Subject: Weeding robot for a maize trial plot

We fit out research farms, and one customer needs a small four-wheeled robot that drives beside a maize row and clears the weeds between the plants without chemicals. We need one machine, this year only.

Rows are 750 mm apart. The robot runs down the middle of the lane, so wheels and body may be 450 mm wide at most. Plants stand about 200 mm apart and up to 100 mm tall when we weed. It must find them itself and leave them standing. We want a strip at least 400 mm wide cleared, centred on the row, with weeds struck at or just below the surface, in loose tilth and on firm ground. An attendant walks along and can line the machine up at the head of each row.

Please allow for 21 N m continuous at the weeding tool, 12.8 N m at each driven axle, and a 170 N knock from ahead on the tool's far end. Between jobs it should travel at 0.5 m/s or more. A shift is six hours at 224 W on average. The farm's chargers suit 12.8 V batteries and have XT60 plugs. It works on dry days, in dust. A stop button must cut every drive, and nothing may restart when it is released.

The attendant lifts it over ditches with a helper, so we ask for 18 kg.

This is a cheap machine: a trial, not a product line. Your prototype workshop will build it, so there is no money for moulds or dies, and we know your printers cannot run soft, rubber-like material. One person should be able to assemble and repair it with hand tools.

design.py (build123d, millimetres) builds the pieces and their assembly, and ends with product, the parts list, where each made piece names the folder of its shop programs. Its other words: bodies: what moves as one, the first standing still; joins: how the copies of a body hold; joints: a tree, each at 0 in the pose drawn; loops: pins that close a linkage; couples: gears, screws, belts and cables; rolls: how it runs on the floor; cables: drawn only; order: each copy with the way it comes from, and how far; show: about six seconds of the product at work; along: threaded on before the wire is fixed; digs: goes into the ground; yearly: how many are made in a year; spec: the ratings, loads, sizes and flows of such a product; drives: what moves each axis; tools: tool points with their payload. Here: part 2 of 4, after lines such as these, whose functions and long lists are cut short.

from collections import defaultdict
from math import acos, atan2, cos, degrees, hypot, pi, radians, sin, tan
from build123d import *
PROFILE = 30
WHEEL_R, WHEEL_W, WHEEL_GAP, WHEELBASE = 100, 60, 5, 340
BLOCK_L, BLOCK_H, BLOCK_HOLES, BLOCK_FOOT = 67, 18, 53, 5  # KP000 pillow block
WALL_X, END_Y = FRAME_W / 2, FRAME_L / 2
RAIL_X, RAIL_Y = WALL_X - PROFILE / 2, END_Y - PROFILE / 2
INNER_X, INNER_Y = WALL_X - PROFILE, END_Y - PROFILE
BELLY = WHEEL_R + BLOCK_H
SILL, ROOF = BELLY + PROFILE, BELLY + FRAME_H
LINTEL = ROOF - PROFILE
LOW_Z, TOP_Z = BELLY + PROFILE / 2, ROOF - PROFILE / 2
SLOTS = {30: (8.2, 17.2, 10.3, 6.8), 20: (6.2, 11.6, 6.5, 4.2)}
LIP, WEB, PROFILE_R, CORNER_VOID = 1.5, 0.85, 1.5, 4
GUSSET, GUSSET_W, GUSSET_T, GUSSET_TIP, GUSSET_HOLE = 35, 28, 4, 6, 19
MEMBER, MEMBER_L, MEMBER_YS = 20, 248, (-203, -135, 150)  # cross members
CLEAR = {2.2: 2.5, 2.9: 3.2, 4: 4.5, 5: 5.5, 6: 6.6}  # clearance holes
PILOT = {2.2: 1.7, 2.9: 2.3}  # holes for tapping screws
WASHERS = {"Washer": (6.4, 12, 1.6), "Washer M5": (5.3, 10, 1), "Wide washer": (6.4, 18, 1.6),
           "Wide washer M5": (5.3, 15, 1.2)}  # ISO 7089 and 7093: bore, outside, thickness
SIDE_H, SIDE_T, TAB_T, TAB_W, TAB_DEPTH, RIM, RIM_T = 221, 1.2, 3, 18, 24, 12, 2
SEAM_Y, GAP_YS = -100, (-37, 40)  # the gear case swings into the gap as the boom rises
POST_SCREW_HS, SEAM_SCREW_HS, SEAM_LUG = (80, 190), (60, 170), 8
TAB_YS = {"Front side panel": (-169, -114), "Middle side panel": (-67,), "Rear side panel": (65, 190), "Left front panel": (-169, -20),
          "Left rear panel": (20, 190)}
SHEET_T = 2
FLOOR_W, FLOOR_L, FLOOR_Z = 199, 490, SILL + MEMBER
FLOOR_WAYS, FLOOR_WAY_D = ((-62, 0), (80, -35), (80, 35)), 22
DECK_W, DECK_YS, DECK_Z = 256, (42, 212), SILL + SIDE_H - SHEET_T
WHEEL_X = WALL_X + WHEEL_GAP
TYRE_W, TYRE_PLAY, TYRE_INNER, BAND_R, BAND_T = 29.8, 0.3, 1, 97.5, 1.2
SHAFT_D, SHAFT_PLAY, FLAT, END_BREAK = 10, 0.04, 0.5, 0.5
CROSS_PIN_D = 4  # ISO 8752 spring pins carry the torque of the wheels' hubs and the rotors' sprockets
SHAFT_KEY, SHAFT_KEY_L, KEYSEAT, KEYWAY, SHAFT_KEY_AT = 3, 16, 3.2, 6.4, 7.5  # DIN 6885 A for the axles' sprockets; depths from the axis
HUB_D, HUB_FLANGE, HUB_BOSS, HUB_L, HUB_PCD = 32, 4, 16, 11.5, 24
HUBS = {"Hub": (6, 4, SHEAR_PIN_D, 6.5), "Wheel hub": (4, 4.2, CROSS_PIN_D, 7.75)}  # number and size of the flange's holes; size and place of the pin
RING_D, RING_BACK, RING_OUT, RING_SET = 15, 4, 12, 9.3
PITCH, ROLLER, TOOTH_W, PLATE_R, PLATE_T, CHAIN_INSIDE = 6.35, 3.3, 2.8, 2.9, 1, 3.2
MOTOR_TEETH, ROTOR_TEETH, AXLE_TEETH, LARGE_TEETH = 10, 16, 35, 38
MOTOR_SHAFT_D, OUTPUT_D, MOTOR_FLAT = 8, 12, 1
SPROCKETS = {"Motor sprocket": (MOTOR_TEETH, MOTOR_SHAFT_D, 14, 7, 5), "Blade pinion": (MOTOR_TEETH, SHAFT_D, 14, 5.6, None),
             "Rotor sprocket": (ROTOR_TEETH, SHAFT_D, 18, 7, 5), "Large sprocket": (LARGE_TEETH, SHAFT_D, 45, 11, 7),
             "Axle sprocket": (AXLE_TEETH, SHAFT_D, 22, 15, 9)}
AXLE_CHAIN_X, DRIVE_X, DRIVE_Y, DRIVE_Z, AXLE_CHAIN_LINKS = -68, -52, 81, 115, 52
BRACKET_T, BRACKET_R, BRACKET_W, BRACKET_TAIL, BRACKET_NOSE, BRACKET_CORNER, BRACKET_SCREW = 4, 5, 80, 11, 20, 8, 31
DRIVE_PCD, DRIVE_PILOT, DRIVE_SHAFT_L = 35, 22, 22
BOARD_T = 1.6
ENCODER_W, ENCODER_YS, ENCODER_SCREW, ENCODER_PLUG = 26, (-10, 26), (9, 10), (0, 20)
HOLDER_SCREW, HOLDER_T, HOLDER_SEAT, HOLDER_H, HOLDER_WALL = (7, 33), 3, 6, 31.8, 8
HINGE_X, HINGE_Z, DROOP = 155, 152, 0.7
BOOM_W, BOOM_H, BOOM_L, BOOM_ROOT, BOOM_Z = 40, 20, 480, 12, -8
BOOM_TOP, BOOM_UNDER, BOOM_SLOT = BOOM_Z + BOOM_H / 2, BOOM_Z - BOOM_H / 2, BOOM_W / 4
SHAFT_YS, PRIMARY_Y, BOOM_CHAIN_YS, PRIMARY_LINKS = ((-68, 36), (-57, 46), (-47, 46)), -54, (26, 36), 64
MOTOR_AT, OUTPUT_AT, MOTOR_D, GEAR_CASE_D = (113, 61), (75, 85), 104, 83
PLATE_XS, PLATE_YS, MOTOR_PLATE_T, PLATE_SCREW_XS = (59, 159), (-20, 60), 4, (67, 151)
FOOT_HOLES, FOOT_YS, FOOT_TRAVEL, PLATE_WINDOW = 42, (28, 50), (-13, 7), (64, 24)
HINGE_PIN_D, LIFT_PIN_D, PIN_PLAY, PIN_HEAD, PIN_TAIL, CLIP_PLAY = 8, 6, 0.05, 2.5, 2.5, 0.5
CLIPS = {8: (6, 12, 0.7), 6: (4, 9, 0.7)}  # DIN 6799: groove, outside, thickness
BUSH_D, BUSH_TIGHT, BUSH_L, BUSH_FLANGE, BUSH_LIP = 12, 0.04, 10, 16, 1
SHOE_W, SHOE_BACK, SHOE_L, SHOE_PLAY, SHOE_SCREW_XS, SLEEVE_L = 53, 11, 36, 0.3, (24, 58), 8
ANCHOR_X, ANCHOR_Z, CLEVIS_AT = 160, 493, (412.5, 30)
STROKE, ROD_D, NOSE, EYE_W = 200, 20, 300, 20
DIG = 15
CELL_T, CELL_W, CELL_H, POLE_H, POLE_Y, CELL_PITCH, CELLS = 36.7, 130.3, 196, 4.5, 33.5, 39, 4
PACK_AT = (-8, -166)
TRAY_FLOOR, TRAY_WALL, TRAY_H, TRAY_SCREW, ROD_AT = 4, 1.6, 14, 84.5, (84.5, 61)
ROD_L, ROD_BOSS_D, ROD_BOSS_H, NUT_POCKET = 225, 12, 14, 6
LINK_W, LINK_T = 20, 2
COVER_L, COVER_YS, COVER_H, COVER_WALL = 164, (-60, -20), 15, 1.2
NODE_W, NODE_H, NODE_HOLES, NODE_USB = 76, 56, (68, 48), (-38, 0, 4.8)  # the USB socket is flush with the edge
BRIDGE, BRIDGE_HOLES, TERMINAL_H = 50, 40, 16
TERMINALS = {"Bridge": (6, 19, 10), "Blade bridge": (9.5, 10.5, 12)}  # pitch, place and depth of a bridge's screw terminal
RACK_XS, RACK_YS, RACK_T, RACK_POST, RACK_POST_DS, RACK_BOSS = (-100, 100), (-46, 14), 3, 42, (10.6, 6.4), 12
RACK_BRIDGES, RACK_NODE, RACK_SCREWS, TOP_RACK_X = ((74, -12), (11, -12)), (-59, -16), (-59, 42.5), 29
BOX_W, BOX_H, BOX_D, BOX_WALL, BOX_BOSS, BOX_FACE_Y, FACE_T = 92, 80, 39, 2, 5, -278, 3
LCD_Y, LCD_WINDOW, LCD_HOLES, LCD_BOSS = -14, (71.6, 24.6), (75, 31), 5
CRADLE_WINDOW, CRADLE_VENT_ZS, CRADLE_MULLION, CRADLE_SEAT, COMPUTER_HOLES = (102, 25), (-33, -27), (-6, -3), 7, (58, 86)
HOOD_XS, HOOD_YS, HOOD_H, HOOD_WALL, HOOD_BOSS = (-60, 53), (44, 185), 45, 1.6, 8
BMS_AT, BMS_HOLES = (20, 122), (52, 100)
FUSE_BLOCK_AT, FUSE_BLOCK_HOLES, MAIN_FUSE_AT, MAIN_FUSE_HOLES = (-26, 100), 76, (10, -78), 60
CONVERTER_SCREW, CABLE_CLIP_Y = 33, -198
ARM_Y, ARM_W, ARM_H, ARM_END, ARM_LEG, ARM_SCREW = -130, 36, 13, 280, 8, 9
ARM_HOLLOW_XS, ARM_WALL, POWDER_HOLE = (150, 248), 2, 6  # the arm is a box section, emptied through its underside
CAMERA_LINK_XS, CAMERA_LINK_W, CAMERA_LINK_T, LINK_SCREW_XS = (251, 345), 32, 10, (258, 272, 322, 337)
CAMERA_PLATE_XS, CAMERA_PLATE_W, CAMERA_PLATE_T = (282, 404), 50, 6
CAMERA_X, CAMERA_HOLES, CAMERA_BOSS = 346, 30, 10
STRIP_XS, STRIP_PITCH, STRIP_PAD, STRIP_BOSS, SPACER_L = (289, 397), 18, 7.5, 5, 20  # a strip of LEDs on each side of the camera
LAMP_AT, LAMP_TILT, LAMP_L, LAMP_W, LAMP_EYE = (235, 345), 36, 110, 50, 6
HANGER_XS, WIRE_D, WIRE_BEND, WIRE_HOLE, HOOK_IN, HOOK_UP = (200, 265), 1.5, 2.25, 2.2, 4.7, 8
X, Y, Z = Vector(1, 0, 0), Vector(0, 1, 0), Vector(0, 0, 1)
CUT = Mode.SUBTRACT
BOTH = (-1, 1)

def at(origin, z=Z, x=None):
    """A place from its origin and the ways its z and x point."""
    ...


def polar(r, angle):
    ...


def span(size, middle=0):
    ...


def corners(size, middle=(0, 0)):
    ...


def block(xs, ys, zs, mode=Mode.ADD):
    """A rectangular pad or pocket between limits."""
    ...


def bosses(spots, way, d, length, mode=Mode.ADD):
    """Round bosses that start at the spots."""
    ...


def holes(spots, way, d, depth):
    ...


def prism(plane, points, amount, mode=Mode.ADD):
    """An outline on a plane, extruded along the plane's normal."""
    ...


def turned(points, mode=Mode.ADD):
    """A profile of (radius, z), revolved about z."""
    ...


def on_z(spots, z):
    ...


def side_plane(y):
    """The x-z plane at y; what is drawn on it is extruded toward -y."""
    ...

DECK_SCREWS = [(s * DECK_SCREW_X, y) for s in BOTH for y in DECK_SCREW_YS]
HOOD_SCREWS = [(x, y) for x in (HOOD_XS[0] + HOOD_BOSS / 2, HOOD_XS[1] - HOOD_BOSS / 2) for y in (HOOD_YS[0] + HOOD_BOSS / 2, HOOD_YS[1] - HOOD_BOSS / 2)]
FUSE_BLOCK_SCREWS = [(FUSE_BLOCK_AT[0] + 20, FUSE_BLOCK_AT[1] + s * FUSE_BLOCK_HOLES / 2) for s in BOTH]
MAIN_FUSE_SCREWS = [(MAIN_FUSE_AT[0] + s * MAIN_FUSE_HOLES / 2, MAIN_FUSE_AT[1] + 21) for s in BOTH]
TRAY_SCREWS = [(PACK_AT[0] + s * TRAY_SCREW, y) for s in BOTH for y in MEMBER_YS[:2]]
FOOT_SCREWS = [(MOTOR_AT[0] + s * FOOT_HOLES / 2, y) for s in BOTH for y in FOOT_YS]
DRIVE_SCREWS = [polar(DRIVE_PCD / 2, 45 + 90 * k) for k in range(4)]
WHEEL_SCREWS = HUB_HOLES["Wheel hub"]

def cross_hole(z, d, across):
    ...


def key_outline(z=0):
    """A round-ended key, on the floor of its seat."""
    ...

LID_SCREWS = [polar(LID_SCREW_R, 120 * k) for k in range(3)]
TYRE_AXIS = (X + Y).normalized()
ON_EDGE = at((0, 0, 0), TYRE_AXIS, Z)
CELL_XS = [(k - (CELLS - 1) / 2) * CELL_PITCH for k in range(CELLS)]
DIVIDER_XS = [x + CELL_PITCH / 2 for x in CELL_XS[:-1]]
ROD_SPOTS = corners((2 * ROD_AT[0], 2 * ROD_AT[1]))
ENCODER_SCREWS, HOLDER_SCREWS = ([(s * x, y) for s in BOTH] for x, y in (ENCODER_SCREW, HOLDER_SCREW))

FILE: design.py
def make_encoder_holder():
    """Hangs from the drive bracket's leg, so the sensor stays on the magnet's axis when the chain is taken up."""
    ys = ENCODER_YS[0] + 1, HOLDER_SCREW[1] + HOLDER_WALL / 2
    with BuildPart() as part:
        block(span(ENCODER_W - 2), ys, (0, HOLDER_T))
        block(span(ENCODER_W - 2), span(HOLDER_WALL, HOLDER_SCREW[1]), (0, HOLDER_H))
        for x, y in ENCODER_SCREWS:
            block(span(6, x), (ys[0], y + 3), (0, HOLDER_SEAT))
        holes(on_z(ENCODER_SCREWS, HOLDER_SEAT), -Z, PILOT[2.2], HOLDER_SEAT)
        holes(on_z(HOLDER_SCREWS, HOLDER_H), -Z, PILOT[2.9], 11)
    return part.part


def make_encoder_board():
    with BuildPart() as part:
        with BuildSketch():
            with Locations((0, sum(ENCODER_YS) / 2)):
                Rectangle(ENCODER_W, ENCODER_YS[1] - ENCODER_YS[0])
            with Locations(*ENCODER_SCREWS):
                Circle(2.7 / 2, mode=CUT)
        extrude(amount=BOARD_T)
    return part.part


def make_node_board():
    with BuildPart() as part:
        with BuildSketch():
            Rectangle(NODE_W, NODE_H)
            with Locations(*corners(NODE_HOLES)):
                Circle(CLEAR[2.9] / 2, mode=CUT)
        extrude(amount=BOARD_T)
    return part.part


# ---------------------------------------------------------------- camera arm and lamp hangers

HANGER_H = 6  # of the hangers' holes above the arm's underside
STRIP_SCREWS = [(x, k * STRIP_PITCH) for x in STRIP_XS for k in (-1, 0, 1)]


def make_camera_arm():
    """Sits over the top rail's corner; z = 0 is the rail's top, and x the frame's x."""
    leg = WALL_X + ARM_LEG
    with BuildPart() as part:
        prism(side_plane(ARM_W / 2), [(INNER_X + 2, 0), (WALL_X, 0), (WALL_X, -PROFILE), (leg, -PROFILE), (leg, -4), (leg + 4, 0), (ARM_END, 0),
                                      (ARM_END, ARM_H), (INNER_X + 2, ARM_H)], ARM_W)
        block(ARM_HOLLOW_XS, span(ARM_W - 2 * ARM_WALL), (ARM_WALL, ARM_H - ARM_WALL), CUT)
        holes([(x - s * POWDER_HOLE, 0, 0) for x, s in zip(ARM_HOLLOW_XS, BOTH)], Z, POWDER_HOLE, ARM_WALL)
        for y in span(2 * ARM_SCREW):
            holes([(RAIL_X, y, 0)], Z, CLEAR[5], ARM_H)
            holes([(RAIL_X, y, ARM_LEG)], Z, 9.5, ARM_H)
            holes([(WALL_X, y, -PROFILE / 2)], X, CLEAR[5], ARM_LEG)
        holes([(x, 0, 0) for x in LINK_SCREW_XS[:2]], Z, CLEAR[4], ARM_H)
        holes([(x, -ARM_W / 2, HANGER_H) for x in HANGER_XS], Y, WIRE_HOLE, ARM_W)
    return part.part


def make_camera_link():
    with BuildPart() as part:
        with BuildSketch():
            with Locations((sum(CAMERA_LINK_XS) / 2, 0)):
                RectangleRounded(CAMERA_LINK_XS[1] - CAMERA_LINK_XS[0], CAMERA_LINK_W, 1)
            with Locations(*[(x, 0) for x in LINK_SCREW_XS]):
                Circle(CLEAR[4] / 2, mode=CUT)
        extrude(amount=CAMERA_LINK_T)
    return part.part


def make_camera_plate():
    """z = 0 is its top."""
    feet = corners((CAMERA_HOLES, CAMERA_HOLES), (CAMERA_X, 0))
    with BuildPart() as part:
        with BuildSketch():
            with Locations((sum(CAMERA_PLATE_XS) / 2, 0)):
                RectangleRounded(CAMERA_PLATE_XS[1] - CAMERA_PLATE_XS[0], CAMERA_PLATE_W, 3)
        extrude(amount=-CAMERA_PLATE_T)
        bosses(on_z(feet, -CAMERA_PLATE_T), -Z, 5.5, CAMERA_BOSS)
        holes(on_z(feet, -CAMERA_PLATE_T - CAMERA_BOSS), Z, PILOT[2.2], 7)
        holes([(x, 0, 0) for x in LINK_SCREW_XS[2:]], -Z, CLEAR[4], CAMERA_PLATE_T)
        bosses(on_z(STRIP_SCREWS, -CAMERA_PLATE_T), -Z, 6.5, STRIP_BOSS)
        holes(on_z(STRIP_SCREWS, 0), -Z, PILOT[2.9], CAMERA_PLATE_T + STRIP_BOSS)
        holes([(x - s * STRIP_PAD, k * STRIP_PITCH, 0) for x, s in zip(STRIP_XS, BOTH) for k in BOTH], -Z, 5, CAMERA_PLATE_T)
    return part.part


def lamp_eye(x):
    """How far along the lamp the eye under that hanger lies, and its height."""
    along = (x - LAMP_AT[0] + LAMP_EYE * sin(radians(LAMP_TILT))) / cos(radians(LAMP_TILT))
    return along, LAMP_AT[1] + along * sin(radians(LAMP_TILT)) + LAMP_EYE * cos(radians(LAMP_TILT))


HANGER_TOP = ROOF + HANGER_H - (WIRE_HOLE - WIRE_D) / 2


def hanger_path(x):
    """The corners of a bail that passes through the arm and the lamp's outer fins, and is turned up behind them."""
    drop = HANGER_TOP - lamp_eye(x)[1] - (WIRE_HOLE - WIRE_D) / 2
    half = [(LAMP_W / 2 - HOOK_IN, HOOK_UP - drop), (LAMP_W / 2 - HOOK_IN, -drop), (LAMP_W / 2 + 5, -drop), (ARM_W / 2 + 4, 0)]
    return half + [(-u, v) for u, v in reversed(half)]


def hanger(x):
    with BuildPart() as part:
        with BuildLine() as path:
            FilletPolyline(*hanger_path(x), radius=WIRE_BEND)
        with BuildSketch(Plane(hanger_path(x)[0], z_dir=-Y)):
            Circle(WIRE_D / 2)
        sweep(path=path.wire())
    return part.part


def make_long_hanger():
    return hanger(HANGER_XS[0])


def make_short_hanger():
    return hanger(HANGER_XS[1])


# ---------------------------------------------------------------- bought: fasteners

HEADS = {4: (7, 3), 5: (8.5, 4), 6: (10, 5)}  # ISO 4762: head, key
BUTTONS = {4: (7.6, 2.2, 2.5), 5: (9.5, 2.75, 3), 6: (10.5, 3.3, 4)}  # ISO 7380: head, height, key
LOCK_NUTS = {4: (7, 3.2, 5)}  # ISO 10511: across flats, thread, height


def key_socket(z, across, depth):
    with BuildSketch(Plane.XY.offset(z)) as socket:
        RegularPolygon(across / 2, 6, major_radius=False)
    extrude(socket.sketch, -depth, mode=CUT)


def make_socket_screw(d, length):
    head, key = HEADS[d]
    with BuildPart() as part:
        turned([(0, -length), (d / 2 - 0.5, -length), (d / 2, 0.5 - length), (d / 2, 0), (head / 2, 0), (head / 2, 0.9 * d), (head / 2 - 0.1 * d, d), (0, d)])
        key_socket(d, key, 0.55 * d)
    return part.part


def make_button_screw(d, length):
    head, high, key = BUTTONS[d]
    with BuildPart() as part:
        with BuildSketch(Plane.XZ):
            with BuildLine():
                Polyline((0.235 * head, high), (0, high), (0, -length), (d / 2 - 0.5, -length), (d / 2, 0.5 - length), (d / 2, 0), (head / 2, 0),
                         (head / 2, 0.15 * high))
                RadiusArc((head / 2, 0.15 * high), (0.235 * head, high), -0.6 * head)
            make_face()
        revolve(axis=Axis.Z)
        key_socket(high, key, 0.6 * high)
    return part.part


def make_set_screw(d, length):
    with BuildPart() as part:
        turned([(0, -length), (0.38 * d, -length), (d / 2, 0.12 * d - length), (d / 2, 0), (0, 0)])
        key_socket(0, d / 2, 0.39 * d)
    return part.part


def make_tapping_screw(d, length):
    head, high = {2.2: (4.2, 1.8), 2.9: (5.5, 2.4)}[d]
    with BuildPart() as part:
        turned([(0, -length), (0.1 * d, -length), (d / 2, 0.8 * d - length), (d / 2, 0), (head / 2, 0), (head / 2, 0.58 * high), (0.33 * head, high),
                (0, high)])
        for size in ((0.5 * head, 0.6), (0.6, 0.5 * head)):
            block(span(size[0]), span(size[1]), (high / 2, high), CUT)
    return part.part


def make_pan_screw(d, length):
    head, high = 2 * d, 0.775 * d
    with BuildPart() as part:
        turned([(0, -length), (d / 2 - 0.5, -length), (d / 2, 0.5 - length), (d / 2, 0), (head / 2, 0), (head / 2, high), (0, high)])
        fillet(part.edges().group_by(Axis.Z)[-1], 0.55 * high)
        for size in ((0.55 * head, 0.9), (0.9, 0.55 * head)):
            block(span(size[0]), span(size[1]), (high / 3, high), CUT)
    return part.part


def make_thin_nut():
    with BuildPart() as part:
        with BuildSketch():
            RegularPolygon(5, 6, major_radius=False)
            Circle(3, mode=CUT)
        extrude(amount=3)
    return part.part


def make_lock_nut(d):
    across, thread, high = LOCK_NUTS[d]
    with BuildPart() as part:
        with BuildSketch():
            RegularPolygon(across / 2, 6, major_radius=False)
        extrude(amount=thread)
        turned([(0, thread), (0.47 * across, thread), (0.4 * across, high), (0, high)])
        holes([(0, 0, 0)], Z, d, high)
    return part.part


SLOT_NUT_DEPTH = {(30, 6): 6.3, (30, 5): 5.3, (20, 5): 5}


def make_slot_nut(size, d):
    """z = 0 is the profile's face, and the slot runs along x. Its leaf bears on the slot's floor, so it stays where it is put; drawn as fitted"""
    neck, wide, deep, floor = SLOTS[size][0] / 2 - 0.2, SLOTS[size][1] / 2 - 1, -SLOT_NUT_DEPTH[size, d], -SLOTS[size][2]
    half = [(neck, -0.3), (neck, -LIP), (wide, -LIP), (wide, deep + 1.5), (wide - 1.5, deep)]
    with BuildPart() as part:
        prism(Plane.YZ.offset(-4.5), half + [(-u, v) for u, v in reversed(half)], 9)
        prism(side_plane(1.5), [(-4, deep + 1), (-9, floor + 0.4), (-10, floor + 0.4), (-10, floor), (-8.8, floor), (-4, deep + 0.5)], 3)
        holes([(0, 0, 0)], -Z, d, -deep)
    return part.part


def make_clip(pin):
    groove, outside, thick = CLIPS[pin]
    with BuildPart() as part:
        with BuildSketch():
            Circle(outside / 2)
            Circle(groove / 2, mode=CUT)
            Polygon((0, -0.42 * groove), (outside, -0.6 * groove), (outside, 0.6 * groove), (0, 0.42 * groove), align=None, mode=CUT)
        extrude(amount=thick)
    return part.part


def make_tube(outside, bore, length):
    with BuildPart() as part:
        bosses([(0, 0, 0)], -Z, outside, length)
        if bore:
            holes([(0, 0, 0)], -Z, bore, length)
    return part.part


def make_spring_pin(d, length):
    """As sold it is a few tenths over size and springs shut in its hole; drawn as fitted"""
    r, end = d / 2 + 0.02, length / 2
    with BuildPart() as part:
        turned([(r - 0.2 * d, -end), (r - 0.08 * d, -end), (r, 0.18 * d - end), (r, end - 0.18 * d), (r - 0.08 * d, end), (r - 0.2 * d, end)])
        block(span(0.2), (0, r), span(length), CUT)
    return part.part


def make_key():
    with BuildPart() as part:
        extrude(key_outline(), SHAFT_KEY, dir=X)
    return part.part


def make_sleeve():
    seat = (BUSH_D + BUSH_TIGHT) / 2
    with BuildPart() as part:
        turned([(2.65, 0), (seat - 0.3, 0), (seat, 0.6), (seat, SLEEVE_L), (2.65, SLEEVE_L)])
    return part.part


def make_cable_clip():
    """Snaps into a slot of the 30 mm profile, whose face is z = 0."""
    leg = SLOTS[PROFILE][0] / 2 - 0.05
    half = [(leg, 6), (leg + 1.5, 4.5), (leg + 1.5, 0), (leg, 0), (leg, -LIP), (leg + 0.5, -LIP), (leg - 0.4, -4), (leg - 1, -4), (leg - 1, 5)]
    with BuildPart() as part:
        prism(Plane.YZ.offset(-6), half + [(-u, v) for u, v in reversed(half)], 12)
    return part.part


def make_grommet():
    r = FLOOR_WAY_D / 2
    with BuildPart() as part:
        turned([(r - 3, -2), (r + 1.5, -2), (r + 1.5, 0), (r, 0), (r, SHEET_T), (r + 2.5, SHEET_T), (r + 2.5, SHEET_T + 2), (r - 3, SHEET_T + 2)])
    return part.part


def make_washer(name):
    bore, outside, thick = WASHERS[name]
    with BuildPart() as part:
        turned([(bore / 2, 0), (outside / 2, 0), (outside / 2, thick), (bore / 2, thick)])
    return part.part


def make_magnet():  # magnetised across its diameter
    with BuildPart() as part:
        bosses([(0, 0, 0)], Z, 6, 3)
    return part.part


def make_bush():
    with BuildPart() as part:
        r, seat = HINGE_PIN_D / 2, (BUSH_D + BUSH_TIGHT) / 2
        turned([(r, BUSH_LIP), (BUSH_FLANGE / 2, BUSH_LIP), (BUSH_FLANGE / 2, 0), (seat, 0), (seat, 1.5 - BUSH_L), (seat - 0.5, 1 - BUSH_L), (r, 1 - BUSH_L)])
    return part.part


def make_gusset():
    with BuildPart() as part:
        prism(side_plane(GUSSET_W / 2),
              [(0, 0), (GUSSET, 0), (GUSSET, GUSSET_TIP), (GUSSET - 3, GUSSET_TIP), (GUSSET_TIP, GUSSET - 3), (GUSSET_TIP, GUSSET), (0, GUSSET)], GUSSET_W)
        block((GUSSET_T, GUSSET), span(GUSSET_W - 4), (GUSSET_T, GUSSET), CUT)
        holes([(GUSSET_HOLE, 0, 0)], Z, CLEAR[6], GUSSET_T)
        holes([(0, 0, GUSSET_HOLE)], X, CLEAR[6], GUSSET_T)
    return part.part


# ---------------------------------------------------------------- bought: bearings, sprockets, chains

def make_block_housing():
    """KP000: the shaft is z, the foot lies at +y."""
    with BuildPart() as part:
        with BuildSketch():
            Circle(17.5)
            Polygon((-17.5, 0), (17.5, 0), (19, BLOCK_H), (-19, BLOCK_H), align=None)
        extrude(amount=6.5, both=True)
        with BuildSketch(side_plane(BLOCK_H)):
            RectangleRounded(BLOCK_L, 16, 4)
            with GridLocations(BLOCK_HOLES, 0, 2, 1):
                Circle(CLEAR[6] / 2, mode=CUT)
        extrude(amount=BLOCK_FOOT)
        holes([(0, 0, -8)], Z, 27, 16)
    return part.part


def make_block_insert():
    with BuildPart() as part:
        turned([(RING_D / 2 + 0.05, -4), (13.5, -4), (13.5, 4), (RING_D / 2 + 0.05, 4), (RING_D / 2 + 0.05, 2.05), (9.55, 2.05), (9.55, -2.05),
                (RING_D / 2 + 0.05, -2.05)])
    return part.part


def make_block_ring():  # one of its two set screws is drawn
    r = RING_D / 2
    with BuildPart() as part:
        turned([(SHAFT_D / 2, -RING_BACK), (r, -RING_BACK), (r, -2), (9.5, -2), (9.5, 2), (r, 2), (r, RING_OUT), (SHAFT_D / 2, RING_OUT)])
        holes([(0, 0, RING_SET)], X, 3, RING_D)
    return part.part


def pitch_radius(teeth):
    return PITCH / 2 / sin(pi / teeth)


def make_sprocket(name):
    """A tooth gap lies on +x, and so does the cross pin's hole, the keyway or the flat, with its set screw."""
    teeth, bore, hub, length, pin_at = SPROCKETS[name]
    seat, flank = ROLLER / 2 + 0.1, 15 + 180 / teeth
    u, v = polar(seat, 90 + flank)
    du, dv = polar(3.5, flank)
    with BuildSketch() as gap:
        with BuildLine():
            ThreePointArc((u, v), (-seat, 0), (u, -v))
            Polyline((u, -v), (u + du, -v - dv), (u + du, v + dv), (u, v))
        make_face()
    with BuildPart() as part:
        with BuildSketch():
            Circle(pitch_radius(teeth) + (1.5 if teeth > 20 else 1))
            with PolarLocations(pitch_radius(teeth), teeth):
                add(gap.sketch, mode=CUT)
        extrude(amount=TOOTH_W / 2, both=True)
        top = TOOTH_W / 2 + length
        turned([(0, 0), (hub / 2, 0), (hub / 2, top - 0.6), (hub / 2 - 0.6, top), (0, top)])
        holes([(0, 0, -TOOTH_W)], Z, bore, length + 2 * TOOTH_W)
        if teeth == MOTOR_TEETH:
            block((bore / 2 - MOTOR_FLAT, bore / 2 + 0.5), span(6.2), (-TOOTH_W / 2, top))
        if name == "Axle sprocket":
            block((0, KEYWAY), span(SHAFT_KEY), (-TOOTH_W / 2, top), CUT)
        if name in ("Motor sprocket", "Axle sprocket"):
            holes([(0, 0, pin_at)], X, 4, hub)
        elif pin_at:
            cross_hole(pin_at, CROSS_PIN_D, hub + 1)
    return part.part


def chain_run(first, second, centre, gap, links):
    """The rollers of a chain round a sprocket at the origin, which has a gap at that angle, and one at the centre; and the angle of a gap on the second."""
    r1, r2, apart = pitch_radius(first), pitch_radius(second), hypot(*centre)
    way, spread = degrees(atan2(centre[1], centre[0])), degrees(acos((r1 - r2) / apart))
    wrap1, wrap2 = (180 - spread) * first / 180, spread * second / 180
    straight = (links - wrap1 - wrap2) / 2
    start = (gap - way - spread) * first / 360 % 1
    on_first = lambda angle: Vector(polar(r1, angle))
    on_second = lambda angle: Vector(centre) + Vector(polar(r2, angle))
    rollers = []
    for u in (start + k for k in range(links)):
        if u < wrap1:
            rollers.append(on_first(way + spread + u * 360 / first))
        elif (u := u - wrap1) < straight:
            rollers.append(on_first(way - spread) * (1 - u / straight) + on_second(way - spread) * (u / straight))
        elif (u := u - straight) < wrap2:
            rollers.append(on_second(way - spread + u * 360 / second))
        else:
            rollers.append(on_second(way + spread) * (1 - (u - wrap2) / straight) + on_first(way + spread) * ((u - wrap2) / straight))
    return rollers, way - spread + (start - wrap1 - straight) % 1 * 360 / second


def make_chain(rollers):
    u, v = polar(PLATE_R, 65)
    end = PITCH / 2 - u
    with BuildPart() as plate:
        with BuildSketch():
            with BuildLine():
                for s in BOTH:
                    ThreePointArc((s * end, v), (s * (PITCH / 2 + PLATE_R), 0), (s * end, -v))
                    ThreePointArc((-end, s * v), (0, s * (v - 0.5)), (end, s * v))
            make_face()
        extrude(amount=PLATE_T / 2, both=True)
    inner, outer = (CHAIN_INSIDE + PLATE_T) / 2, (CHAIN_INSIDE + 3 * PLATE_T) / 2 + 0.1
    links = [at((a + b) / 2, Z, b - a) for a, b in zip(rollers, rollers[1:] + rollers[:1])]
    with BuildPart() as part:
        bosses([r - Z * outer for r in rollers], Z, ROLLER, 2 * outer)
        with Locations(*[link * Pos(0, 0, s * (outer if k % 2 else inner)) for k, link in enumerate(links) for s in BOTH]):
            add(plate.part)
    return part.part


# ---------------------------------------------------------------- bought: drives

def shaft_root(d, length):
    """A gearmotor's output with its collar inside; z = 0 is the gearbox's face."""
    bosses([(0, 0, -10)], Z, d, length + 10)
    bosses([(0, 0, -10)], Z, d + 4, 4)


def make_drive_motor_shaft():
    with BuildPart() as part:
        shaft_root(MOTOR_SHAFT_D, DRIVE_SHAFT_L)
        block((MOTOR_SHAFT_D / 2 - MOTOR_FLAT, MOTOR_SHAFT_D), span(MOTOR_SHAFT_D), (3, DRIVE_SHAFT_L), CUT)
    return part.part


def shaft_room(face, way, d):
    holes([Vector(face) + way * 5], -way, d + 0.1, 15)
    holes([Vector(face) - way * 5.95], -way, d + 4.1, 4.1)


DRIVE_L = 116


def make_drive_motor():
    with BuildPart() as part:
        turned([(0, -2), (DRIVE_PILOT / 2, -2), (DRIVE_PILOT / 2, 0), (21, 0), (21, 45), (19, 45), (19, 47), (21, 47), (21, 60), (22, 60), (22, 100), (21, 100),
                (21, DRIVE_L - 4), (8.5, DRIVE_L - 4), (8.5, DRIVE_L), (0, DRIVE_L)])
        for s in BOTH:
            block(span(4.8, s * 15), span(0.8), (DRIVE_L - 4, DRIVE_L + 2))
        holes(on_z(DRIVE_SCREWS, 0), Z, 4, 9)
        shaft_room((0, 0, 0), -Z, MOTOR_SHAFT_D)
    return part.part


OUTPUT = (OUTPUT_AT[0] - MOTOR_AT[0], OUTPUT_AT[1] - MOTOR_AT[1])
GEAR_FACE, GEAR_SEAM, MOTOR_FACE, CAN_YS, OUTPUT_FACE = -33, 5, -16, (-9, 42), -39
PINION_FACE, OUTPUT_STUB = OUTPUT_FACE - PRIMARY_Y + TOOTH_W / 2, 6


def make_blade_motor_shaft():
    """A nut on its stub draws the pinion, on a seat with a flat, against the shoulder."""
    shoulder, end = PINION_FACE - TOOTH_W - SPROCKETS["Blade pinion"][3], PINION_FACE - 0.2
    with BuildPart() as part:
        shaft_root(OUTPUT_D, shoulder)
        bosses([(0, 0, shoulder)], Z, SHAFT_D, end - shoulder)
        block((SHAFT_D / 2 - MOTOR_FLAT, SHAFT_D), span(SHAFT_D), (shoulder, end), CUT)
        bosses([(0, 0, end)], Z, 6, OUTPUT_STUB)
    return part.part


def make_gear_housing():
    """The blade motor's cast front: the ribbed motor flange and the offset gear case. The motor's axis is y."""
    lugs = [Vector(OUTPUT) + Vector(polar(GEAR_CASE_D / 2 + 2, a)) for a in (90, 177, 270, 353)]
    eyes = [polar(39, a) for a in (62, 42, -48, -66)]
    with BuildPart() as part:
        bosses([(0, CAN_YS[0], 0)], -Y, MOTOR_D, CAN_YS[0] - MOTOR_FACE)
        holes([(0, MOTOR_FACE, 0)], Y, MOTOR_D - 8, 2.5)
        with BuildSketch(side_plane(MOTOR_FACE + 2.5)):
            with PolarLocations(31, 12, start_angle=9):
                Rectangle(36, 2)
            with Locations(*eyes):
                Circle(5)
            with Locations(polar(44, 9)):
                Circle(3)
        extrude(amount=2.5)
        holes([(x, MOTOR_FACE, z) for x, z in eyes[::3]], Y, 5, 4)
        bosses([(0, MOTOR_FACE + 2.5, 0)], -Y, 28, 12)
        with BuildSketch(side_plane(MOTOR_FACE + 2)):
            with Locations(OUTPUT):
                Circle(GEAR_CASE_D / 2)
            with Locations(*lugs):
                Circle(4.5)
        extrude(amount=MOTOR_FACE + 2 - GEAR_FACE)
        holes([(OUTPUT[0], GEAR_FACE, OUTPUT[1])], Y, GEAR_CASE_D - 7, 3)
        with BuildSketch(side_plane(GEAR_FACE + 3)):
            with Locations(OUTPUT):
                with PolarLocations(27, 8):
                    Rectangle(24, 2)
        extrude(amount=2.5)
        bosses([(OUTPUT[0], GEAR_FACE + 3, OUTPUT[1])], -Y, 32, GEAR_FACE + 3 - OUTPUT_FACE)
        chamfer(part.faces().sort_by(Axis.Y)[0].edges(), 2)
        with BuildSketch(side_plane(GEAR_FACE + GEAR_SEAM)):  # the seam of the gear case's lid
            with Locations(OUTPUT):
                Circle(GEAR_CASE_D / 2 + 8)
                Circle(GEAR_CASE_D / 2 - 0.6, mode=CUT)
            with Locations(*lugs):
                Circle(3.9, mode=CUT)
        extrude(amount=0.6, mode=CUT)
        heads = [(p.X, GEAR_FACE, p.Y) for p in lugs] + [(x, MOTOR_FACE, z) for x, z in eyes[1:3]]  # the lid's screws and the motor's tie bolts
        with Locations(*[at(spot, -Y) for spot in heads]):
            Cone(3.6, 2.8, 1.8, align=(Align.CENTER, Align.CENTER, Align.MIN))
        holes(heads, -Y, 3, 1.8)
        shaft_room((OUTPUT[0], OUTPUT_FACE, OUTPUT[1]), -Y, OUTPUT_D)
    return part.part


FOOT_Z = BOOM_TOP + MOTOR_PLATE_T - MOTOR_AT[1]

def make_motor_can():
    with BuildPart() as part:
        block(span(FOOT_HOLES + 14), (FOOT_YS[0] - 7, FOOT_YS[1] + 7), (FOOT_Z, FOOT_Z + 3.5))
        block(span(30), (FOOT_YS[0] - 7, CAN_YS[1]), (FOOT_Z, FOOT_Z + 12))
        spots = [(x - MOTOR_AT[0], y, FOOT_Z) for x, y in FOOT_SCREWS]
        bosses(spots, Z, 10, 6)
        holes(spots, Z, 5, 6)
        bosses([(0, CAN_YS[0], 0)], Y, MOTOR_D - 3, CAN_YS[1] - CAN_YS[0])
        with BuildSketch(side_plane(33)):  # the rating plate
            Circle(MOTOR_D / 2 - 1)
            Polygon((0, 0), polar(MOTOR_D, 62), polar(MOTOR_D, 90), align=None, mode=Mode.INTERSECT)
        extrude(amount=30)
    return part.part


def make_motor_cap():
    with BuildPart() as part:
        bosses([(0, CAN_YS[1], 0)], Y, MOTOR_D, 8)
        chamfer(part.faces().sort_by(Axis.Y)[-1].edges(), 2)
        bosses([(0, CAN_YS[1], 0)], Y, 30, 13)
    return part.part


BOOM = at((HINGE_X, 0, HINGE_Z), Z * cos(radians(DROOP)) + X * sin(radians(DROOP)), X * cos(radians(DROOP)) - Z * sin(radians(DROOP)))
ANCHOR, CLEVIS = Vector(ANCHOR_X, 0, ANCHOR_Z), (BOOM * Pos(CLEVIS_AT[0], 0, CLEVIS_AT[1])).position
PIN_TO_PIN, ROD_WAY = (CLEVIS - ANCHOR).length, (CLEVIS - ANCHOR).normalized()
GEARBOX_XS, LIFT_MOTOR_Z, CAP_T, NUT_L = (14, 38), 39, 6, 20


def tube_sketch(x, grow=0):
    with BuildSketch(Plane.YZ.offset(x)) as section:
        Circle(14.5 + grow)
        with Locations((0, -4.5)):
            RectangleRounded(22 + 2 * grow, 37 + 2 * grow, 4)
        with Locations(*corners((20, 20))):
            Circle(3.2 + grow)
    return section.sketch


def make_actuator_case():
    """The origin is on the rear pin, and the rod runs along x."""
    with BuildPart() as part:
        with BuildSketch(Plane.XZ):
            Circle(8)
            Rectangle(GEARBOX_XS[0], 16, align=(Align.MIN, Align.CENTER))
            Circle(LIFT_PIN_D / 2 + 0.03, mode=CUT)
        extrude(amount=EYE_W / 2, both=True)
        with BuildSketch(Plane.YZ.offset(GEARBOX_XS[0])):
            with Locations((0, 18)):
                SlotOverall(83, 40, rotation=90)
        extrude(amount=GEARBOX_XS[1] - GEARBOX_XS[0])
        bosses([(GEARBOX_XS[1], 0, LIFT_MOTOR_Z)], X, 38, 52)
        chamfer(part.faces().sort_by(Axis.X)[-1].edges(), 3)
        extrude(tube_sketch(GEARBOX_XS[1]), NOSE - CAP_T - GEARBOX_XS[1])
        holes([(NOSE - CAP_T, 0, 0)], -X, ROD_D + 4.1, STROKE + NUT_L)
    return part.part


def make_actuator_nose():
    with BuildPart() as part:
        extrude(tube_sketch(NOSE - CAP_T, 0.6), CAP_T)
        holes([(NOSE, 0, 0)], -X, ROD_D + 0.1, CAP_T)
        holes([(NOSE, 0, -17)] + [(NOSE, y, z) for y, z in corners((20, 20))[1::2]], -X, 4, 1.5)
    return part.part


def make_actuator_rod():
    start = NOSE - CAP_T - NUT_L - DIG
    with BuildPart() as part:
        bosses([(start, 0, 0)], X, ROD_D, PIN_TO_PIN + 9 - start)
        chamfer(part.faces().sort_by(Axis.X)[-1].edges(), 1)
        bosses([(start, 0, 0)], X, ROD_D + 4, NUT_L)
        holes([(PIN_TO_PIN, -ROD_D, 0)], Y, LIFT_PIN_D + 0.06, 2 * ROD_D)
    return part.part


# ---------------------------------------------------------------- bought: electrics

def make_cell():
    poles = [(0, s * POLE_Y, CELL_H) for s in BOTH]
    with BuildPart() as part:
        with BuildSketch():
            RectangleRounded(CELL_T, CELL_W, 3)
        extrude(amount=CELL_H)
        bosses(poles, Z, 17, POLE_H)
        holes([(x, y, z + POLE_H) for x, y, z in poles], -Z, 6, 7.5)
        with BuildSketch(Plane.XY.offset(CELL_H)):
            SlotOverall(22, 12, rotation=90)
        extrude(amount=-0.8, mode=CUT)
    return part.part


def make_lug():
    with BuildPart() as part:
        with BuildSketch():
            Circle(7)
            Rectangle(8, 14, align=(Align.CENTER, Align.MIN))
            Circle(CLEAR[6] / 2, mode=CUT)
        extrude(amount=LINK_T)
        bosses([(0, 11, 4.2)], Y, 8, 12)
    return part.part


def make_bridge_board(kind):
    """z = 0 is the board's underside; the screw terminal is at +y, the signal header at -y."""
    _, y, depth = TERMINALS[kind]
    with BuildPart() as part:
        block(span(BRIDGE), span(BRIDGE), (0, BOARD_T))
        block(span(11), (-23, -18), (BOARD_T, 16))
        bosses([(0, -6, BOARD_T)], Z, 10, 12)
        for s in BOTH:
            block(span(10, s * 13), span(12, y - depth / 2 - 12), (BOARD_T, 6))
        holes(on_z(corners((BRIDGE_HOLES, BRIDGE_HOLES)), 0), Z, CLEAR[2.9], BOARD_T)
    return part.part


def terminal_spots(kind):
    pitch, y, _ = TERMINALS[kind]
    return [((k - 1.5) * pitch, y) for k in range(4)]


def make_bridge_terminal(kind):
    pitch, y, depth = TERMINALS[kind]
    with BuildPart() as part:
        block(span(4 * pitch + 2), span(depth, y), (BOARD_T, TERMINAL_H))
        holes(on_z(terminal_spots(kind), TERMINAL_H), -Z, pitch - 2, 2)
    return part.part


def make_bridge_sink():
    with BuildPart() as part:
        block(span(BRIDGE), span(31), (-24, 0))
        for k in range(8):
            block(span(4, (k - 3.5) * 6), span(31), (-24, -4), CUT)
    return part.part


def make_computer():
    with BuildPart() as part:
        block(span(79), span(100), (0, BOARD_T))
        block((-39.5, -22), (-38, 38), (BOARD_T, 17))
        block((-14, 32), span(70), (BOARD_T, 9))
        block((-12, 30), span(59), (9, 27))
        for k in range(9):
            block((-12, 30), span(4, (k - 4) * 6.2), (13, 27), CUT)
        holes(on_z(corners(COMPUTER_HOLES), 0), Z, 2.7, BOARD_T)
    return part.part


def make_camera():
    """Looks along -z."""
    with BuildPart() as part:
        block(span(38), span(38), (-BOARD_T, 0))
        turned([(0, -BOARD_T), (14, -BOARD_T), (14, -8), (11, -8), (11, -12), (8, -12), (8, -24), (6, -24), (6, -23), (0, -23)])
        block((14, 19), span(20), (0, 2.5))
        holes(on_z(corners((CAMERA_HOLES, CAMERA_HOLES)), 0), -Z, CLEAR[2.2], BOARD_T)
    return part.part


def make_light_strip():
    """Shines along -z; its solder pads lie on top, toward +x."""
    with BuildPart() as part:
        with BuildSketch():
            with Locations((2.5, 0)):
                RectangleRounded(14, 2 * STRIP_PITCH + 9, 2)
            with GridLocations(0, STRIP_PITCH, 1, 3):
                Circle(CLEAR[2.9] / 2, mode=CUT)
        extrude(amount=-BOARD_T)
        bosses([(2.5, s * STRIP_PITCH / 2, -BOARD_T) for s in BOTH], -Z, 6, 2.5)
        fillet(part.edges().group_by(Axis.Z)[0], 2)
    return part.part


def make_lamp_sink():
    with BuildPart() as part:
        block(span(LAMP_L), span(LAMP_W), (0, 9))
        for k in range(9):
            block(span(LAMP_L), span(3.6, (k - 4) * 5.3), (2.5, 9), CUT)
        for s in BOTH:
            holes([(lamp_eye(x)[0], s * LAMP_W / 2, LAMP_EYE) for x in HANGER_XS], -s * Y, WIRE_HOLE, 3)
    return part.part


def make_lamp_plate():
    with BuildPart() as part:
        with BuildSketch():
            RectangleRounded(LAMP_L - 10, 32, 3)
        extrude(amount=-2)
    return part.part


def make_display():
    """z = 0 is the board's front."""
    with BuildPart() as part:
        block(span(80), span(36), (-BOARD_T, 0))
        block(span(71), span(24), (0, FACE_T + LCD_BOSS + 0.5))
        block(span(65), span(15), (FACE_T + LCD_BOSS - 1, FACE_T + LCD_BOSS + 0.5), CUT)
        block(span(30), (6, 16), (-BOARD_T - 3, -BOARD_T))
        holes(on_z(corners(LCD_HOLES), 0), -Z, CLEAR[2.2], BOARD_T)
    return part.part


def make_display_glass():
    with BuildPart() as part:
        block(span(65), span(15), (FACE_T + LCD_BOSS - 1, FACE_T + LCD_BOSS))
    return part.part


def make_toggle():
    with BuildPart() as part:
        block(span(13), span(8), (-13, -FACE_T))
        for x in (-4, 0, 4):
            block(span(2, x), span(0.8), (-18, -13))
        bosses([(0, 0, -FACE_T)], Z, 6, 8)
        turned([(0, 5), (1.35, 5), (1.6, 13.5), (1, 14.7), (0, 14.7)])
    return part.part


def make_toggle_nut():
    with BuildPart() as part:
        with BuildSketch():
            RegularPolygon(4, 6, major_radius=False)
            Circle(3, mode=CUT)
        extrude(amount=2)
    return part.part


def make_rocker():
    with BuildPart() as part:
        block(span(19), span(12.7), (-11, 0))
        block(span(7.8), span(4.8), (-17.1, -11))
        block(span(21), span(15), (0, 2))
        prism(side_plane(5), [(-8.3, 2), (8.3, 2), (8.3, 5.1), (0, 3.1), (-8.3, 3.1)], 10)
    return part.part


def make_led():
    with BuildPart() as part:
        for s in BOTH:
            block(span(0.5, s * 1.25), span(0.5), (-4, 0))
        turned([(0, 0), (2.9, 0), (2.9, 1), (2.5, 1), (2.5, 6.1), (0, 6.1)])
        with Locations((0, 0, 6.1)):
            Sphere(2.49)
    return part.part


def make_bms():
    with BuildPart() as part:
        block(span(62), span(112), (0, 2))
        block(span(62), span(88), (2, 11))
        for k in range(7):
            block(span(3, (k - 3) * 7), span(88), (9.5, 11), CUT)
        holes(on_z(corners(BMS_HOLES), 0), Z, CLEAR[2.9], 2)
    return part.part


WAY_PITCH, WAY_ZS, FEED_XS = 12, (7, 17), (-20, -6, 8)


def make_fuse_block():
    with BuildPart() as part:
        block((-30, 30), span(88), (0, 4))
        block((-30, 14), span(88), (4, 22))
        for k in range(6):
            block((-20, -1), span(5, (k - 2.5) * WAY_PITCH), (22, 30))
        holes([(x - FUSE_BLOCK_AT[0], y - FUSE_BLOCK_AT[1], 0) for x, y in FUSE_BLOCK_SCREWS], Z, CLEAR[4], 4)
    return part.part


MAIN_FUSE_L, RELAY_H = 90, 36


def make_main_fuse():
    with BuildPart() as part:
        block(span(MAIN_FUSE_L), (-15, 27), (0, 4))
        block(span(MAIN_FUSE_L), span(30), (4, 34))
        chamfer(part.faces().sort_by(Axis.Z)[-1].edges(), 3)
        holes([(x - MAIN_FUSE_AT[0], y - MAIN_FUSE_AT[1], 0) for x, y in MAIN_FUSE_SCREWS], Z, CLEAR[4], 4)
    return part.part


def make_relay():
    """Hangs by its tab, which lies on z = 0."""
    with BuildPart() as part:
        block(span(16), (-10, 7), (0, 4))
        block(span(44), (-54, -10), (0, RELAY_H))
        holes([(0, 0, 0)], Z, CLEAR[4], 4)
    return part.part


def make_panel_switch(size):
    """A contact block behind the panel, with its M22 x 1 neck through it."""
    with BuildPart() as part:
        block(span(size), span(size), (-34, 0))
        bosses([(0, 0, 0)], Z, 22, 10)
    return part.part


def make_stop_head():
    with BuildPart() as part:
        turned([(11, 0), (15, 0), (15, 12), (9, 12), (9, 18), (20, 18), (20, 23), (14, 28), (0, 29), (0, 10), (11, 10)])
    return part.part


def make_reset_head():
    with BuildPart() as part:
        turned([(11, 0), (14.5, 0), (14.5, 14), (12, 14), (12, 12), (11, 12), (11, 13), (0, 13), (0, 10), (11, 10)])
    return part.part


def make_isolator_knob():
    with BuildPart() as part:
        turned([(11, 0), (18, 0), (18, 12), (16, 14), (0, 14), (0, 10), (11, 10)])
        block(span(8), span(30), (14, 24))
    return part.part


def make_converter():
    with BuildPart() as part:
        block(span(2 * CONVERTER_SCREW + 12), span(14), (0, 3))
        block(span(54), span(30), (0, 20))
        for k in range(5):
            block((-21, 27), span(2.6, (k - 2) * 5), (15, 20), CUT)
        holes([(s * CONVERTER_SCREW, 0, 0) for s in BOTH], Z, CLEAR[5], 3)
    return part.part


PLUG_L, SPLICE_L = 34, 40


def make_plug_pair():
    with BuildPart() as part:
        prism(Plane.YZ.offset(-PLUG_L / 2), [(-8, 0), (5.5, 0), (8, 2.5), (8, 5.5), (5.5, 8), (-8, 8)], PLUG_L)
        block(span(0.6), span(16), (7.4, 8), CUT)
    return part.part


def make_splice():
    with BuildPart() as part:
        block(span(SPLICE_L), span(13), (0, 11))
        for s in BOTH:
            for y in (-3, 3):
                prism(side_plane(y + 2.2), [(s * 3, 11), (s * 19, 11), (s * 19, 13), (s * 6, 14.5), (s * 3, 13)], 4.4)
    return part.part


# ---------------------------------------------------------------- where every copy stands, and the order in which it gets there

# Screws that clamp metal on the running gear and the boom go in with thread-locker, and are drawn up to 4 kN (M5) or 5 kN (M6).
# The cross members' screws are locked likewise, at 1.5 kN on washers that span the slot.
# Those on plastic go in dry: 3 kN on a wide washer, 0.8 kN on a plain one, and only hand-tight on panels and holders.
places, bodies, slot_nuts, joins = defaultdict(list), defaultdict(list), defaultdict(list), []
WORLD = Location()


def place(piece, *spots, body="frame"):
    """Stands copies of a piece at the spots, and gives their names."""
    names = [f"{piece}-{len(places[piece]) + k + 1}" for k in range(len(spots))]
    places[piece] += spots
    bodies[body] += names
    return names


def turn(spot, way):
    """A direction of that place, in the frame."""
    return (spot * Pos(way)).position - spot.position


def step(names, way=None, travel=40, **more):
    return {"put": names, **({"from": [round(v, 6) for v in way], "travel": travel} if way else {}), **more}


def fit(piece, spots, way=Z, travel=40, body="frame"):
    """Places copies and gives the step that brings them in; the way is the first copy's own."""
    return step(place(piece, *spots, body=body), turn(spots[0], way), travel)


def group(name, steps, way=None, travel=40):
    return [{"group": name, "steps": steps}, step([f"@{name}"], way, travel)]


def screws(kind, d, length, spots, out, on=WORLD, body="frame"):
    """Screws whose heads bear at the spots."""
    name = f"{kind} screw {'' if kind == 'Tapping' else 'M'}{d}x{length}"
    return fit(name, [on * at(spot, out) for spot in spots], Z, length + 3, body)


def then(first, *moves):
    """A step whose way goes on round a corner."""
    return {"put": first["put"], "path": [[v * first["travel"] for v in first["from"]], *map(list, moves)]}


def slot_screws(rail, kind, d, length, spots, out, grip, on=WORLD, body="frame"):
    """Screws into slot nuts under the spots on a profile's face; the nuts go into that profile beforehand."""
    along = turn(rail_places[rail], Z)
    size = PROFILE if "rail" in rail or "Post" in rail else BOOM_H
    slot_nuts[rail] += place(f"Slot nut {size} M{d}", *[at((on * Pos(spot)).position, turn(on, out), along) for spot in spots], body=body)
    return screws(kind, d, length, [Vector(spot) + out * grip for spot in spots], out, on, body)


def washered(rail, kind, d, length, spots, out, grip, washer="Washer", on=WORLD, body="frame"):
    """Slot screws on washers, which spare a printed bracket or bridge a wide hole."""
    return [fit(washer, [on * at(Vector(spot) + out * grip, out) for spot in spots], Z, 20, body),
            slot_screws(rail, kind, d, length, spots, out, grip + WASHERS[washer][2], on, body)]


def bolts(length, spots, out, grip, on=WORLD):
    """M4 screws through the work, whose heads bear at the spots, and their lock nuts."""
    return [screws("Socket", 4, length, spots, out, on), fit("Lock nut M4", [on * at(Vector(spot) - out * grip, -out) for spot in spots], Z, 12)]


def set_screw(spot, z, d, body, flat=SHAFT_D / 2 - FLAT):
    """The set screw of a bearing's ring or a sprocket, down on the shaft's flat or its key."""
    return fit(f"Set screw M{d}x{d}", [spot * at((flat + d, 0, z), X)], Z, 22, body)


def pinned(piece, spot, way, travel, body):
    """A hub or sprocket that is slid onto its shaft, and the spring pin that is driven through both."""
    length, d, z = (HUB_BOSS, *HUBS[piece][2:]) if piece in HUBS else (SPROCKETS[piece][2], CROSS_PIN_D, SPROCKETS[piece][4])
    steps = [fit(piece, [spot], way, travel, body), fit(f"Spring pin {d}x{length}", [spot * at((0, 0, z), X)], Z, length + 8, body)]
    joins.append([steps[1]["put"][0], steps[0]["put"][0], "press"])
    return steps


def unit(spot, *pieces, body="frame"):
    return [name for piece in pieces for name in place(piece, spot, body=body)]


def pillow_block(spot, flat, body, turning):
    """The three parts of a bearing unit, and the place of its inner ring."""
    ring = at(spot.position, turn(spot, Z), flat)
    return unit(spot, "Block housing", "Block insert", body=body) + place("Block ring", ring, body=turning), ring


def clevis_pin(piece, d, grip, centre, body, side=-Y):
    spot = at(centre + side * grip / 2, side, Z)
    clip = spot * Pos(0, 0, -grip - CLIP_PLAY - 0.025 - CLIPS[d][2]) * Rot(0, 0, 180)
    return [fit(piece, [spot], Z, grip + 12, body), fit(f"E-clip {CLIPS[d][0]}", [clip], -X, 20, body)]


# Profiles
rail_places = {}


def rail(piece, spot, body="frame"):
    name, = place(piece, spot, body=body)
    rail_places[name] = spot
    return name


LEVELS = {"low": LOW_Z, "top": TOP_Z}
end_rails = {(level, s): rail("End rail", at((0, s * RAIL_Y, z), X, Y)) for level, z in LEVELS.items() for s in BOTH}
side_rails = {(level, s): rail("Side rail", at((s * RAIL_X, 0, z), Y, Z)) for level, z in LEVELS.items() for s in BOTH}
posts = {(sx, sy): rail("Post", at((sx * RAIL_X, sy * RAIL_Y, (SILL + LINTEL) / 2), Z, X)) for sx in BOTH for sy in BOTH}
members = [rail("Cross member", at((0, y, SILL + MEMBER / 2), X, Y)) for y in MEMBER_YS]
boom = rail("Boom", BOOM * at((BOOM_ROOT + BOOM_L / 2, 0, BOOM_Z), X, Y), "boom")

# Gussets: each is screwed to its rail first, then to its post
on_rail, to_post = defaultdict(list), defaultdict(list)
for level, z, up in (("low", SILL, Z), ("top", LINTEL, -Z)):
    for (sx, sy), post in posts.items():
        for name, corner, way in ((end_rails[level, sy], Vector(sx * INNER_X, sy * RAIL_Y, z), -sx * X),
                                  (side_rails[level, sx], Vector(sx * RAIL_X, sy * INNER_Y, z), -sy * Y)):
            on_rail[name] += [fit("Gusset", [at(corner, up, way)]), slot_screws(name, "Button", 6, 12, [corner + way * GUSSET_HOLE], up, GUSSET_T)]
            to_post[level].append({**slot_screws(post, "Button", 6, 12, [corner + up * GUSSET_HOLE], way, GUSSET_T), "travel": 45})

running_gear, wheel_steps, tyres, wheel_drives = [], [], {}, {}
AXLE_RUN, DRIVE_GAP = chain_run(AXLE_TEETH, MOTOR_TEETH, (WHEELBASE / 2 - DRIVE_Y, DRIVE_Z - WHEEL_R), -90, AXLE_CHAIN_LINKS)
for end, s in (("front", -1), ("rear", 1)):
    axle, output, y = f"{end} axle", f"{end} motor shaft", s * WHEELBASE / 2
    locks = []
    for sx in BOTH:
        names, ring = pillow_block(at((sx * RAIL_X, y, WHEEL_R), -sx * X, -sx * Y), -Z, "frame", axle)
        running_gear += [step(names, -Z),
                         slot_screws(side_rails["low", sx], "Button", 6, 12, [(sx * RAIL_X, y + k * BLOCK_HOLES / 2, BELLY) for k in BOTH], -Z, BLOCK_FOOT)]
        locks.append(set_screw(ring, RING_SET, 3, axle))
    wheel = at((AXLE_CHAIN_X, y, WHEEL_R), X, -Z)
    large = fit("Axle sprocket", [wheel], -Z, 110, axle)
    running_gear[-4:-4] = group(f"{axle} with sprocket", [step(place("Axle", at((0, y, WHEEL_R), X, -Z), body=axle)),
                                                          fit("Key", [wheel * Pos(0, 0, SHAFT_KEY_AT)], X, 10, axle), large,
                                                          set_screw(wheel, SPROCKETS["Axle sprocket"][4], 4, axle, KEYSEAT + SHAFT_KEY)], -Z, 60)
    for k, sx in ((-4, -1), (-2, 1)):
        running_gear[k] = step(running_gear[k]["put"], sx * X, 90)
    running_gear += locks

    seat = Vector(DRIVE_X, s * DRIVE_Y, DRIVE_Z)
    u, v = polar(1, DRIVE_GAP)
    flat = Vector(0, -s * u, v)
    leg, pinion = at(seat, X, s * Z), at((AXLE_CHAIN_X, seat.Y, DRIVE_Z), X, flat)
    holder = leg * Pos(0, 0, -BRACKET_T - HOLDER_H)
    motor = place("Drive motor", at(seat, X, -s * Y)) + place("Drive motor shaft", at(seat, -X, flat), body=output)
    small = fit("Motor sprocket", [pinion], -Z, 20, output)
    magnet = fit("Magnet", [at(seat - X * DRIVE_SHAFT_L, -X)], Z, 8, output)
    joins.append([magnet["put"][0], motor[1], "glue"])
    encoder = group(f"{end} encoder", [step(place("Encoder holder", holder)), fit("Encoder board", [holder * Pos(0, 0, HOLDER_SEAT)]),
                                       screws("Tapping", 2.2, 6.5, on_z(ENCODER_SCREWS, HOLDER_SEAT + BOARD_T), Z, holder)], -X)
    running_gear += group(f"{end} drive", [step(place("Drive bracket", Pos(-RAIL_X, seat.Y, SILL))), step(motor, X),
                                           screws("Button", 4, 10, on_z(DRIVE_SCREWS, -BRACKET_T), -Z, leg),
                                           small, set_screw(pinion, SPROCKETS["Motor sprocket"][4], 4, output, MOTOR_SHAFT_D / 2 - MOTOR_FLAT), magnet,
                                           *encoder, screws("Tapping", 2.9, 13, on_z(HOLDER_SCREWS, 0), Z, leg)], Z, 80)
    chain = place("Axle chain", at((AXLE_CHAIN_X, y, WHEEL_R), -s * X, -s * Y))
    running_gear += [slot_screws(side_rails["low", -1], "Button", 6, 12, [(-RAIL_X, seat.Y + k * BRACKET_SCREW, SILL) for k in BOTH], Z, BRACKET_T),
                     step(chain, in_place="opened")]
    wheel_drives[end] = dict(motor=motor, between=small["put"] + large["put"], belt=chain[0], at=seat, sensor=holder * Pos(0, 0, HOLDER_SEAT + BOARD_T))

    tyres[axle] = []
    for sx in BOTH:
        spot = at((sx * WHEEL_X, y, WHEEL_R), sx * X, -Z)
        hub, pin = pinned("Wheel hub", at(spot.position, -sx * X, -Z), Z, 10, axle)
        core = place("Wheel core", spot, body=axle)
        inserts = fit("Insert M4", [spot * at(p, -Z) for p in on_z(WHEEL_SCREWS, 0)], Z, 12, axle)
        joins += [[insert, core[0], "press"] for insert in inserts["put"]]
        rings = [fit("Tyre", [spot * Pos(0, 0, z) * ON_EDGE.inverse()], -TYRE_AXIS, 70, axle) for z in (WHEEL_W - TYRE_W, 0)]
        tyres[axle] += [ring["put"][0] for ring in rings]
        wheel_steps += group(f"{end} {'left' if sx < 0 else 'right'} wheel",
                             [step(core), inserts, *rings, fit("Wheel lid", [spot], -Z, 10, axle), screws("Tapping", 2.2, 6.5, on_z(LID_SCREWS, 0), -Z, spot, axle),
                              hub, screws("Socket", 4, 12, on_z(WHEEL_SCREWS, -HUB_FLANGE), -Z, spot, axle)], sx * X, 80)
        wheel_steps.append(pin)

# Cross members, floor, side panels
member_screws = [fixing for s in BOTH
                 for fixing in washered(side_rails["low", s], "Socket", 5, 30, [(s * RAIL_X, y, SILL) for y in MEMBER_YS], Z, MEMBER, "Wide washer M5")]
FLOOR_TOP = FLOOR_Z + SHEET_T
floor_steps = group("floor", [step(place("Floor", Pos(0, 0, FLOOR_Z))), fit("Grommet", [Pos(x, y, FLOOR_Z) for x, y in FLOOR_WAYS], Z, 10),
                              fit("Main fuse", [Pos(*MAIN_FUSE_AT, FLOOR_TOP)]), *bolts(12, on_z(MAIN_FUSE_SCREWS, FLOOR_TOP + 4), Z, 4 + SHEET_T)], Z, 340)
panel_steps = []
for name, sx, sy in (("Front side panel", 1, -1), ("Middle side panel", 1, 0), ("Rear side panel", 1, 1), ("Left front panel", -1, -1),
                     ("Left rear panel", -1, 1)):
    panel_steps += [fit(name, [at((sx * WALL_X, 0, SILL), -sx * X, -sx * Y)], Y, 340),
                    then(slot_screws(side_rails["low", sx], "Button", 5, 10, [(sx * RAIL_X, y, SILL) for y in TAB_YS[name]], Z, TAB_T), Z * 20, -sx * X * 40)]
    if sy:
        panel_steps.append(then(slot_screws(posts[sx, sy], "Button", 5, 10, [(sx * RAIL_X, sy * INNER_Y, SILL + h) for h in POST_SCREW_HS], -sy * Y, TAB_T),
                                -sx * X * 40))
panel_steps.append(then(screws("Tapping", 2.9, 9.5, [(WALL_X - RIM + 5, SEAM_Y + RIM_T, SILL + h) for h in SEAM_SCREW_HS], Y), -X * 40))


def rack(spot, name, grip, kinds):
    """A rack on its profile, with two H-bridges and a node board."""
    steps = [fit("Rack", [spot], Z, 60), slot_screws(name, "Button", 5, 10, [(x, 0, RACK_T - grip) for x in RACK_SCREWS], Z, grip, spot)]
    bridges = [spot * Pos(x, y, RACK_POST) for x, y in RACK_BRIDGES]
    for bridge, kind in zip(bridges, kinds):
        steps += [step(unit(bridge, f"{kind} board", f"{kind} terminal", f"{kind} heat sink"), Z),
                  screws("Tapping", 2.9, 9.5, on_z(corners((BRIDGE_HOLES, BRIDGE_HOLES)), BOARD_T), Z, bridge)]
    node = spot * Pos(*RACK_NODE, RACK_BOSS)
    return steps + [fit("Node board", [node]), screws("Tapping", 2.9, 9.5, on_z(corners(NODE_HOLES), BOARD_T), Z, node)], bridges, node


low_rack_steps, wheel_bridges, wheel_node = rack(Pos(0, MEMBER_YS[2], FLOOR_TOP), members[2], RACK_T + SHEET_T, ("Bridge", "Bridge"))
top_rack_steps, tool_bridges, tool_node = rack(Pos(TOP_RACK_X, RAIL_Y, ROOF), end_rails["top", 1], RACK_T, ("Blade bridge", "Bridge"))

# Battery
PACK = Pos(*PACK_AT, FLOOR_TOP)
CELL_TOP = TRAY_FLOOR + CELL_H
lugs = [PACK * Pos(x, POLE_Y, CELL_TOP + POLE_H) for x in (CELL_XS[0], CELL_XS[-1])]
battery_steps = [
    *group("cell tray", [step(place("Cell tray", PACK)), fit("Lock nut M4", [PACK * at((x, y, NUT_POCKET), -Z, X) for x, y in ROD_SPOTS], Z, 10),
                         fit("Tie rod", [PACK * Pos(x, y, ROD_L + 0.5) for x, y in ROD_SPOTS], Z, 20)], Z, 340),
    *[slot_screws(member, "Button", 5, 12, [(x, y, FLOOR_Z) for x, y in TRAY_SCREWS if y == along], Z, TRAY_FLOOR + SHEET_T)
      for member, along in zip(members, MEMBER_YS[:2])],
    fit("Cell", [PACK * Pos(x, 0, TRAY_FLOOR) * Rot(0, 0, 180 * (k % 2)) for k, x in enumerate(CELL_XS)], Z, 300),
    fit("Cell clamp", [PACK * Pos(0, 0, CELL_TOP) * Rot(0, 0, a) for a in (0, 180)]),
    fit("Cell link", [PACK * Pos(x, s * POLE_Y, CELL_TOP + POLE_H) for x, s in zip(DIVIDER_XS, (-1, 1, -1))]),
    fit("Cable lug", lugs),
    screws("Button", 6, 8, [(x, s * POLE_Y, CELL_TOP + POLE_H + LINK_T) for x in CELL_XS for s in BOTH], Z, PACK),
    fit("Pole cover", [PACK * Pos(0, 0, CELL_TOP) * Rot(0, 0, a) for a in (0, 180)]),
    fit("Lock nut M4", [PACK * Pos(x, y, CELL_TOP + COVER_H) for x, y in ROD_SPOTS], Z, 15)]

# Deck with the fuse block, its hood and the battery management system
DECK_TOP = DECK_Z + SHEET_T
FUSES, BMS = Pos(*FUSE_BLOCK_AT, DECK_TOP), Pos(*BMS_AT, DECK_TOP + HOOD_H)
deck_steps = [*group("deck", [step(place("Deck", Pos(0, 0, DECK_Z))), fit("Fuse block", [FUSES]),
                              *bolts(12, on_z(FUSE_BLOCK_SCREWS, DECK_TOP + 4), Z, 4 + SHEET_T),
                              fit("Hood", [Pos(0, 0, DECK_TOP)], Z, 60), screws("Tapping", 2.9, 9.5, on_z(HOOD_SCREWS, DECK_Z), -Z),
                              fit("BMS", [BMS]), screws("Tapping", 2.9, 9.5, on_z(corners(BMS_HOLES), 2), Z, BMS)], Z, 120),
              screws("Tapping", 2.9, 9.5, on_z(DECK_SCREWS, DECK_TOP), Z)]
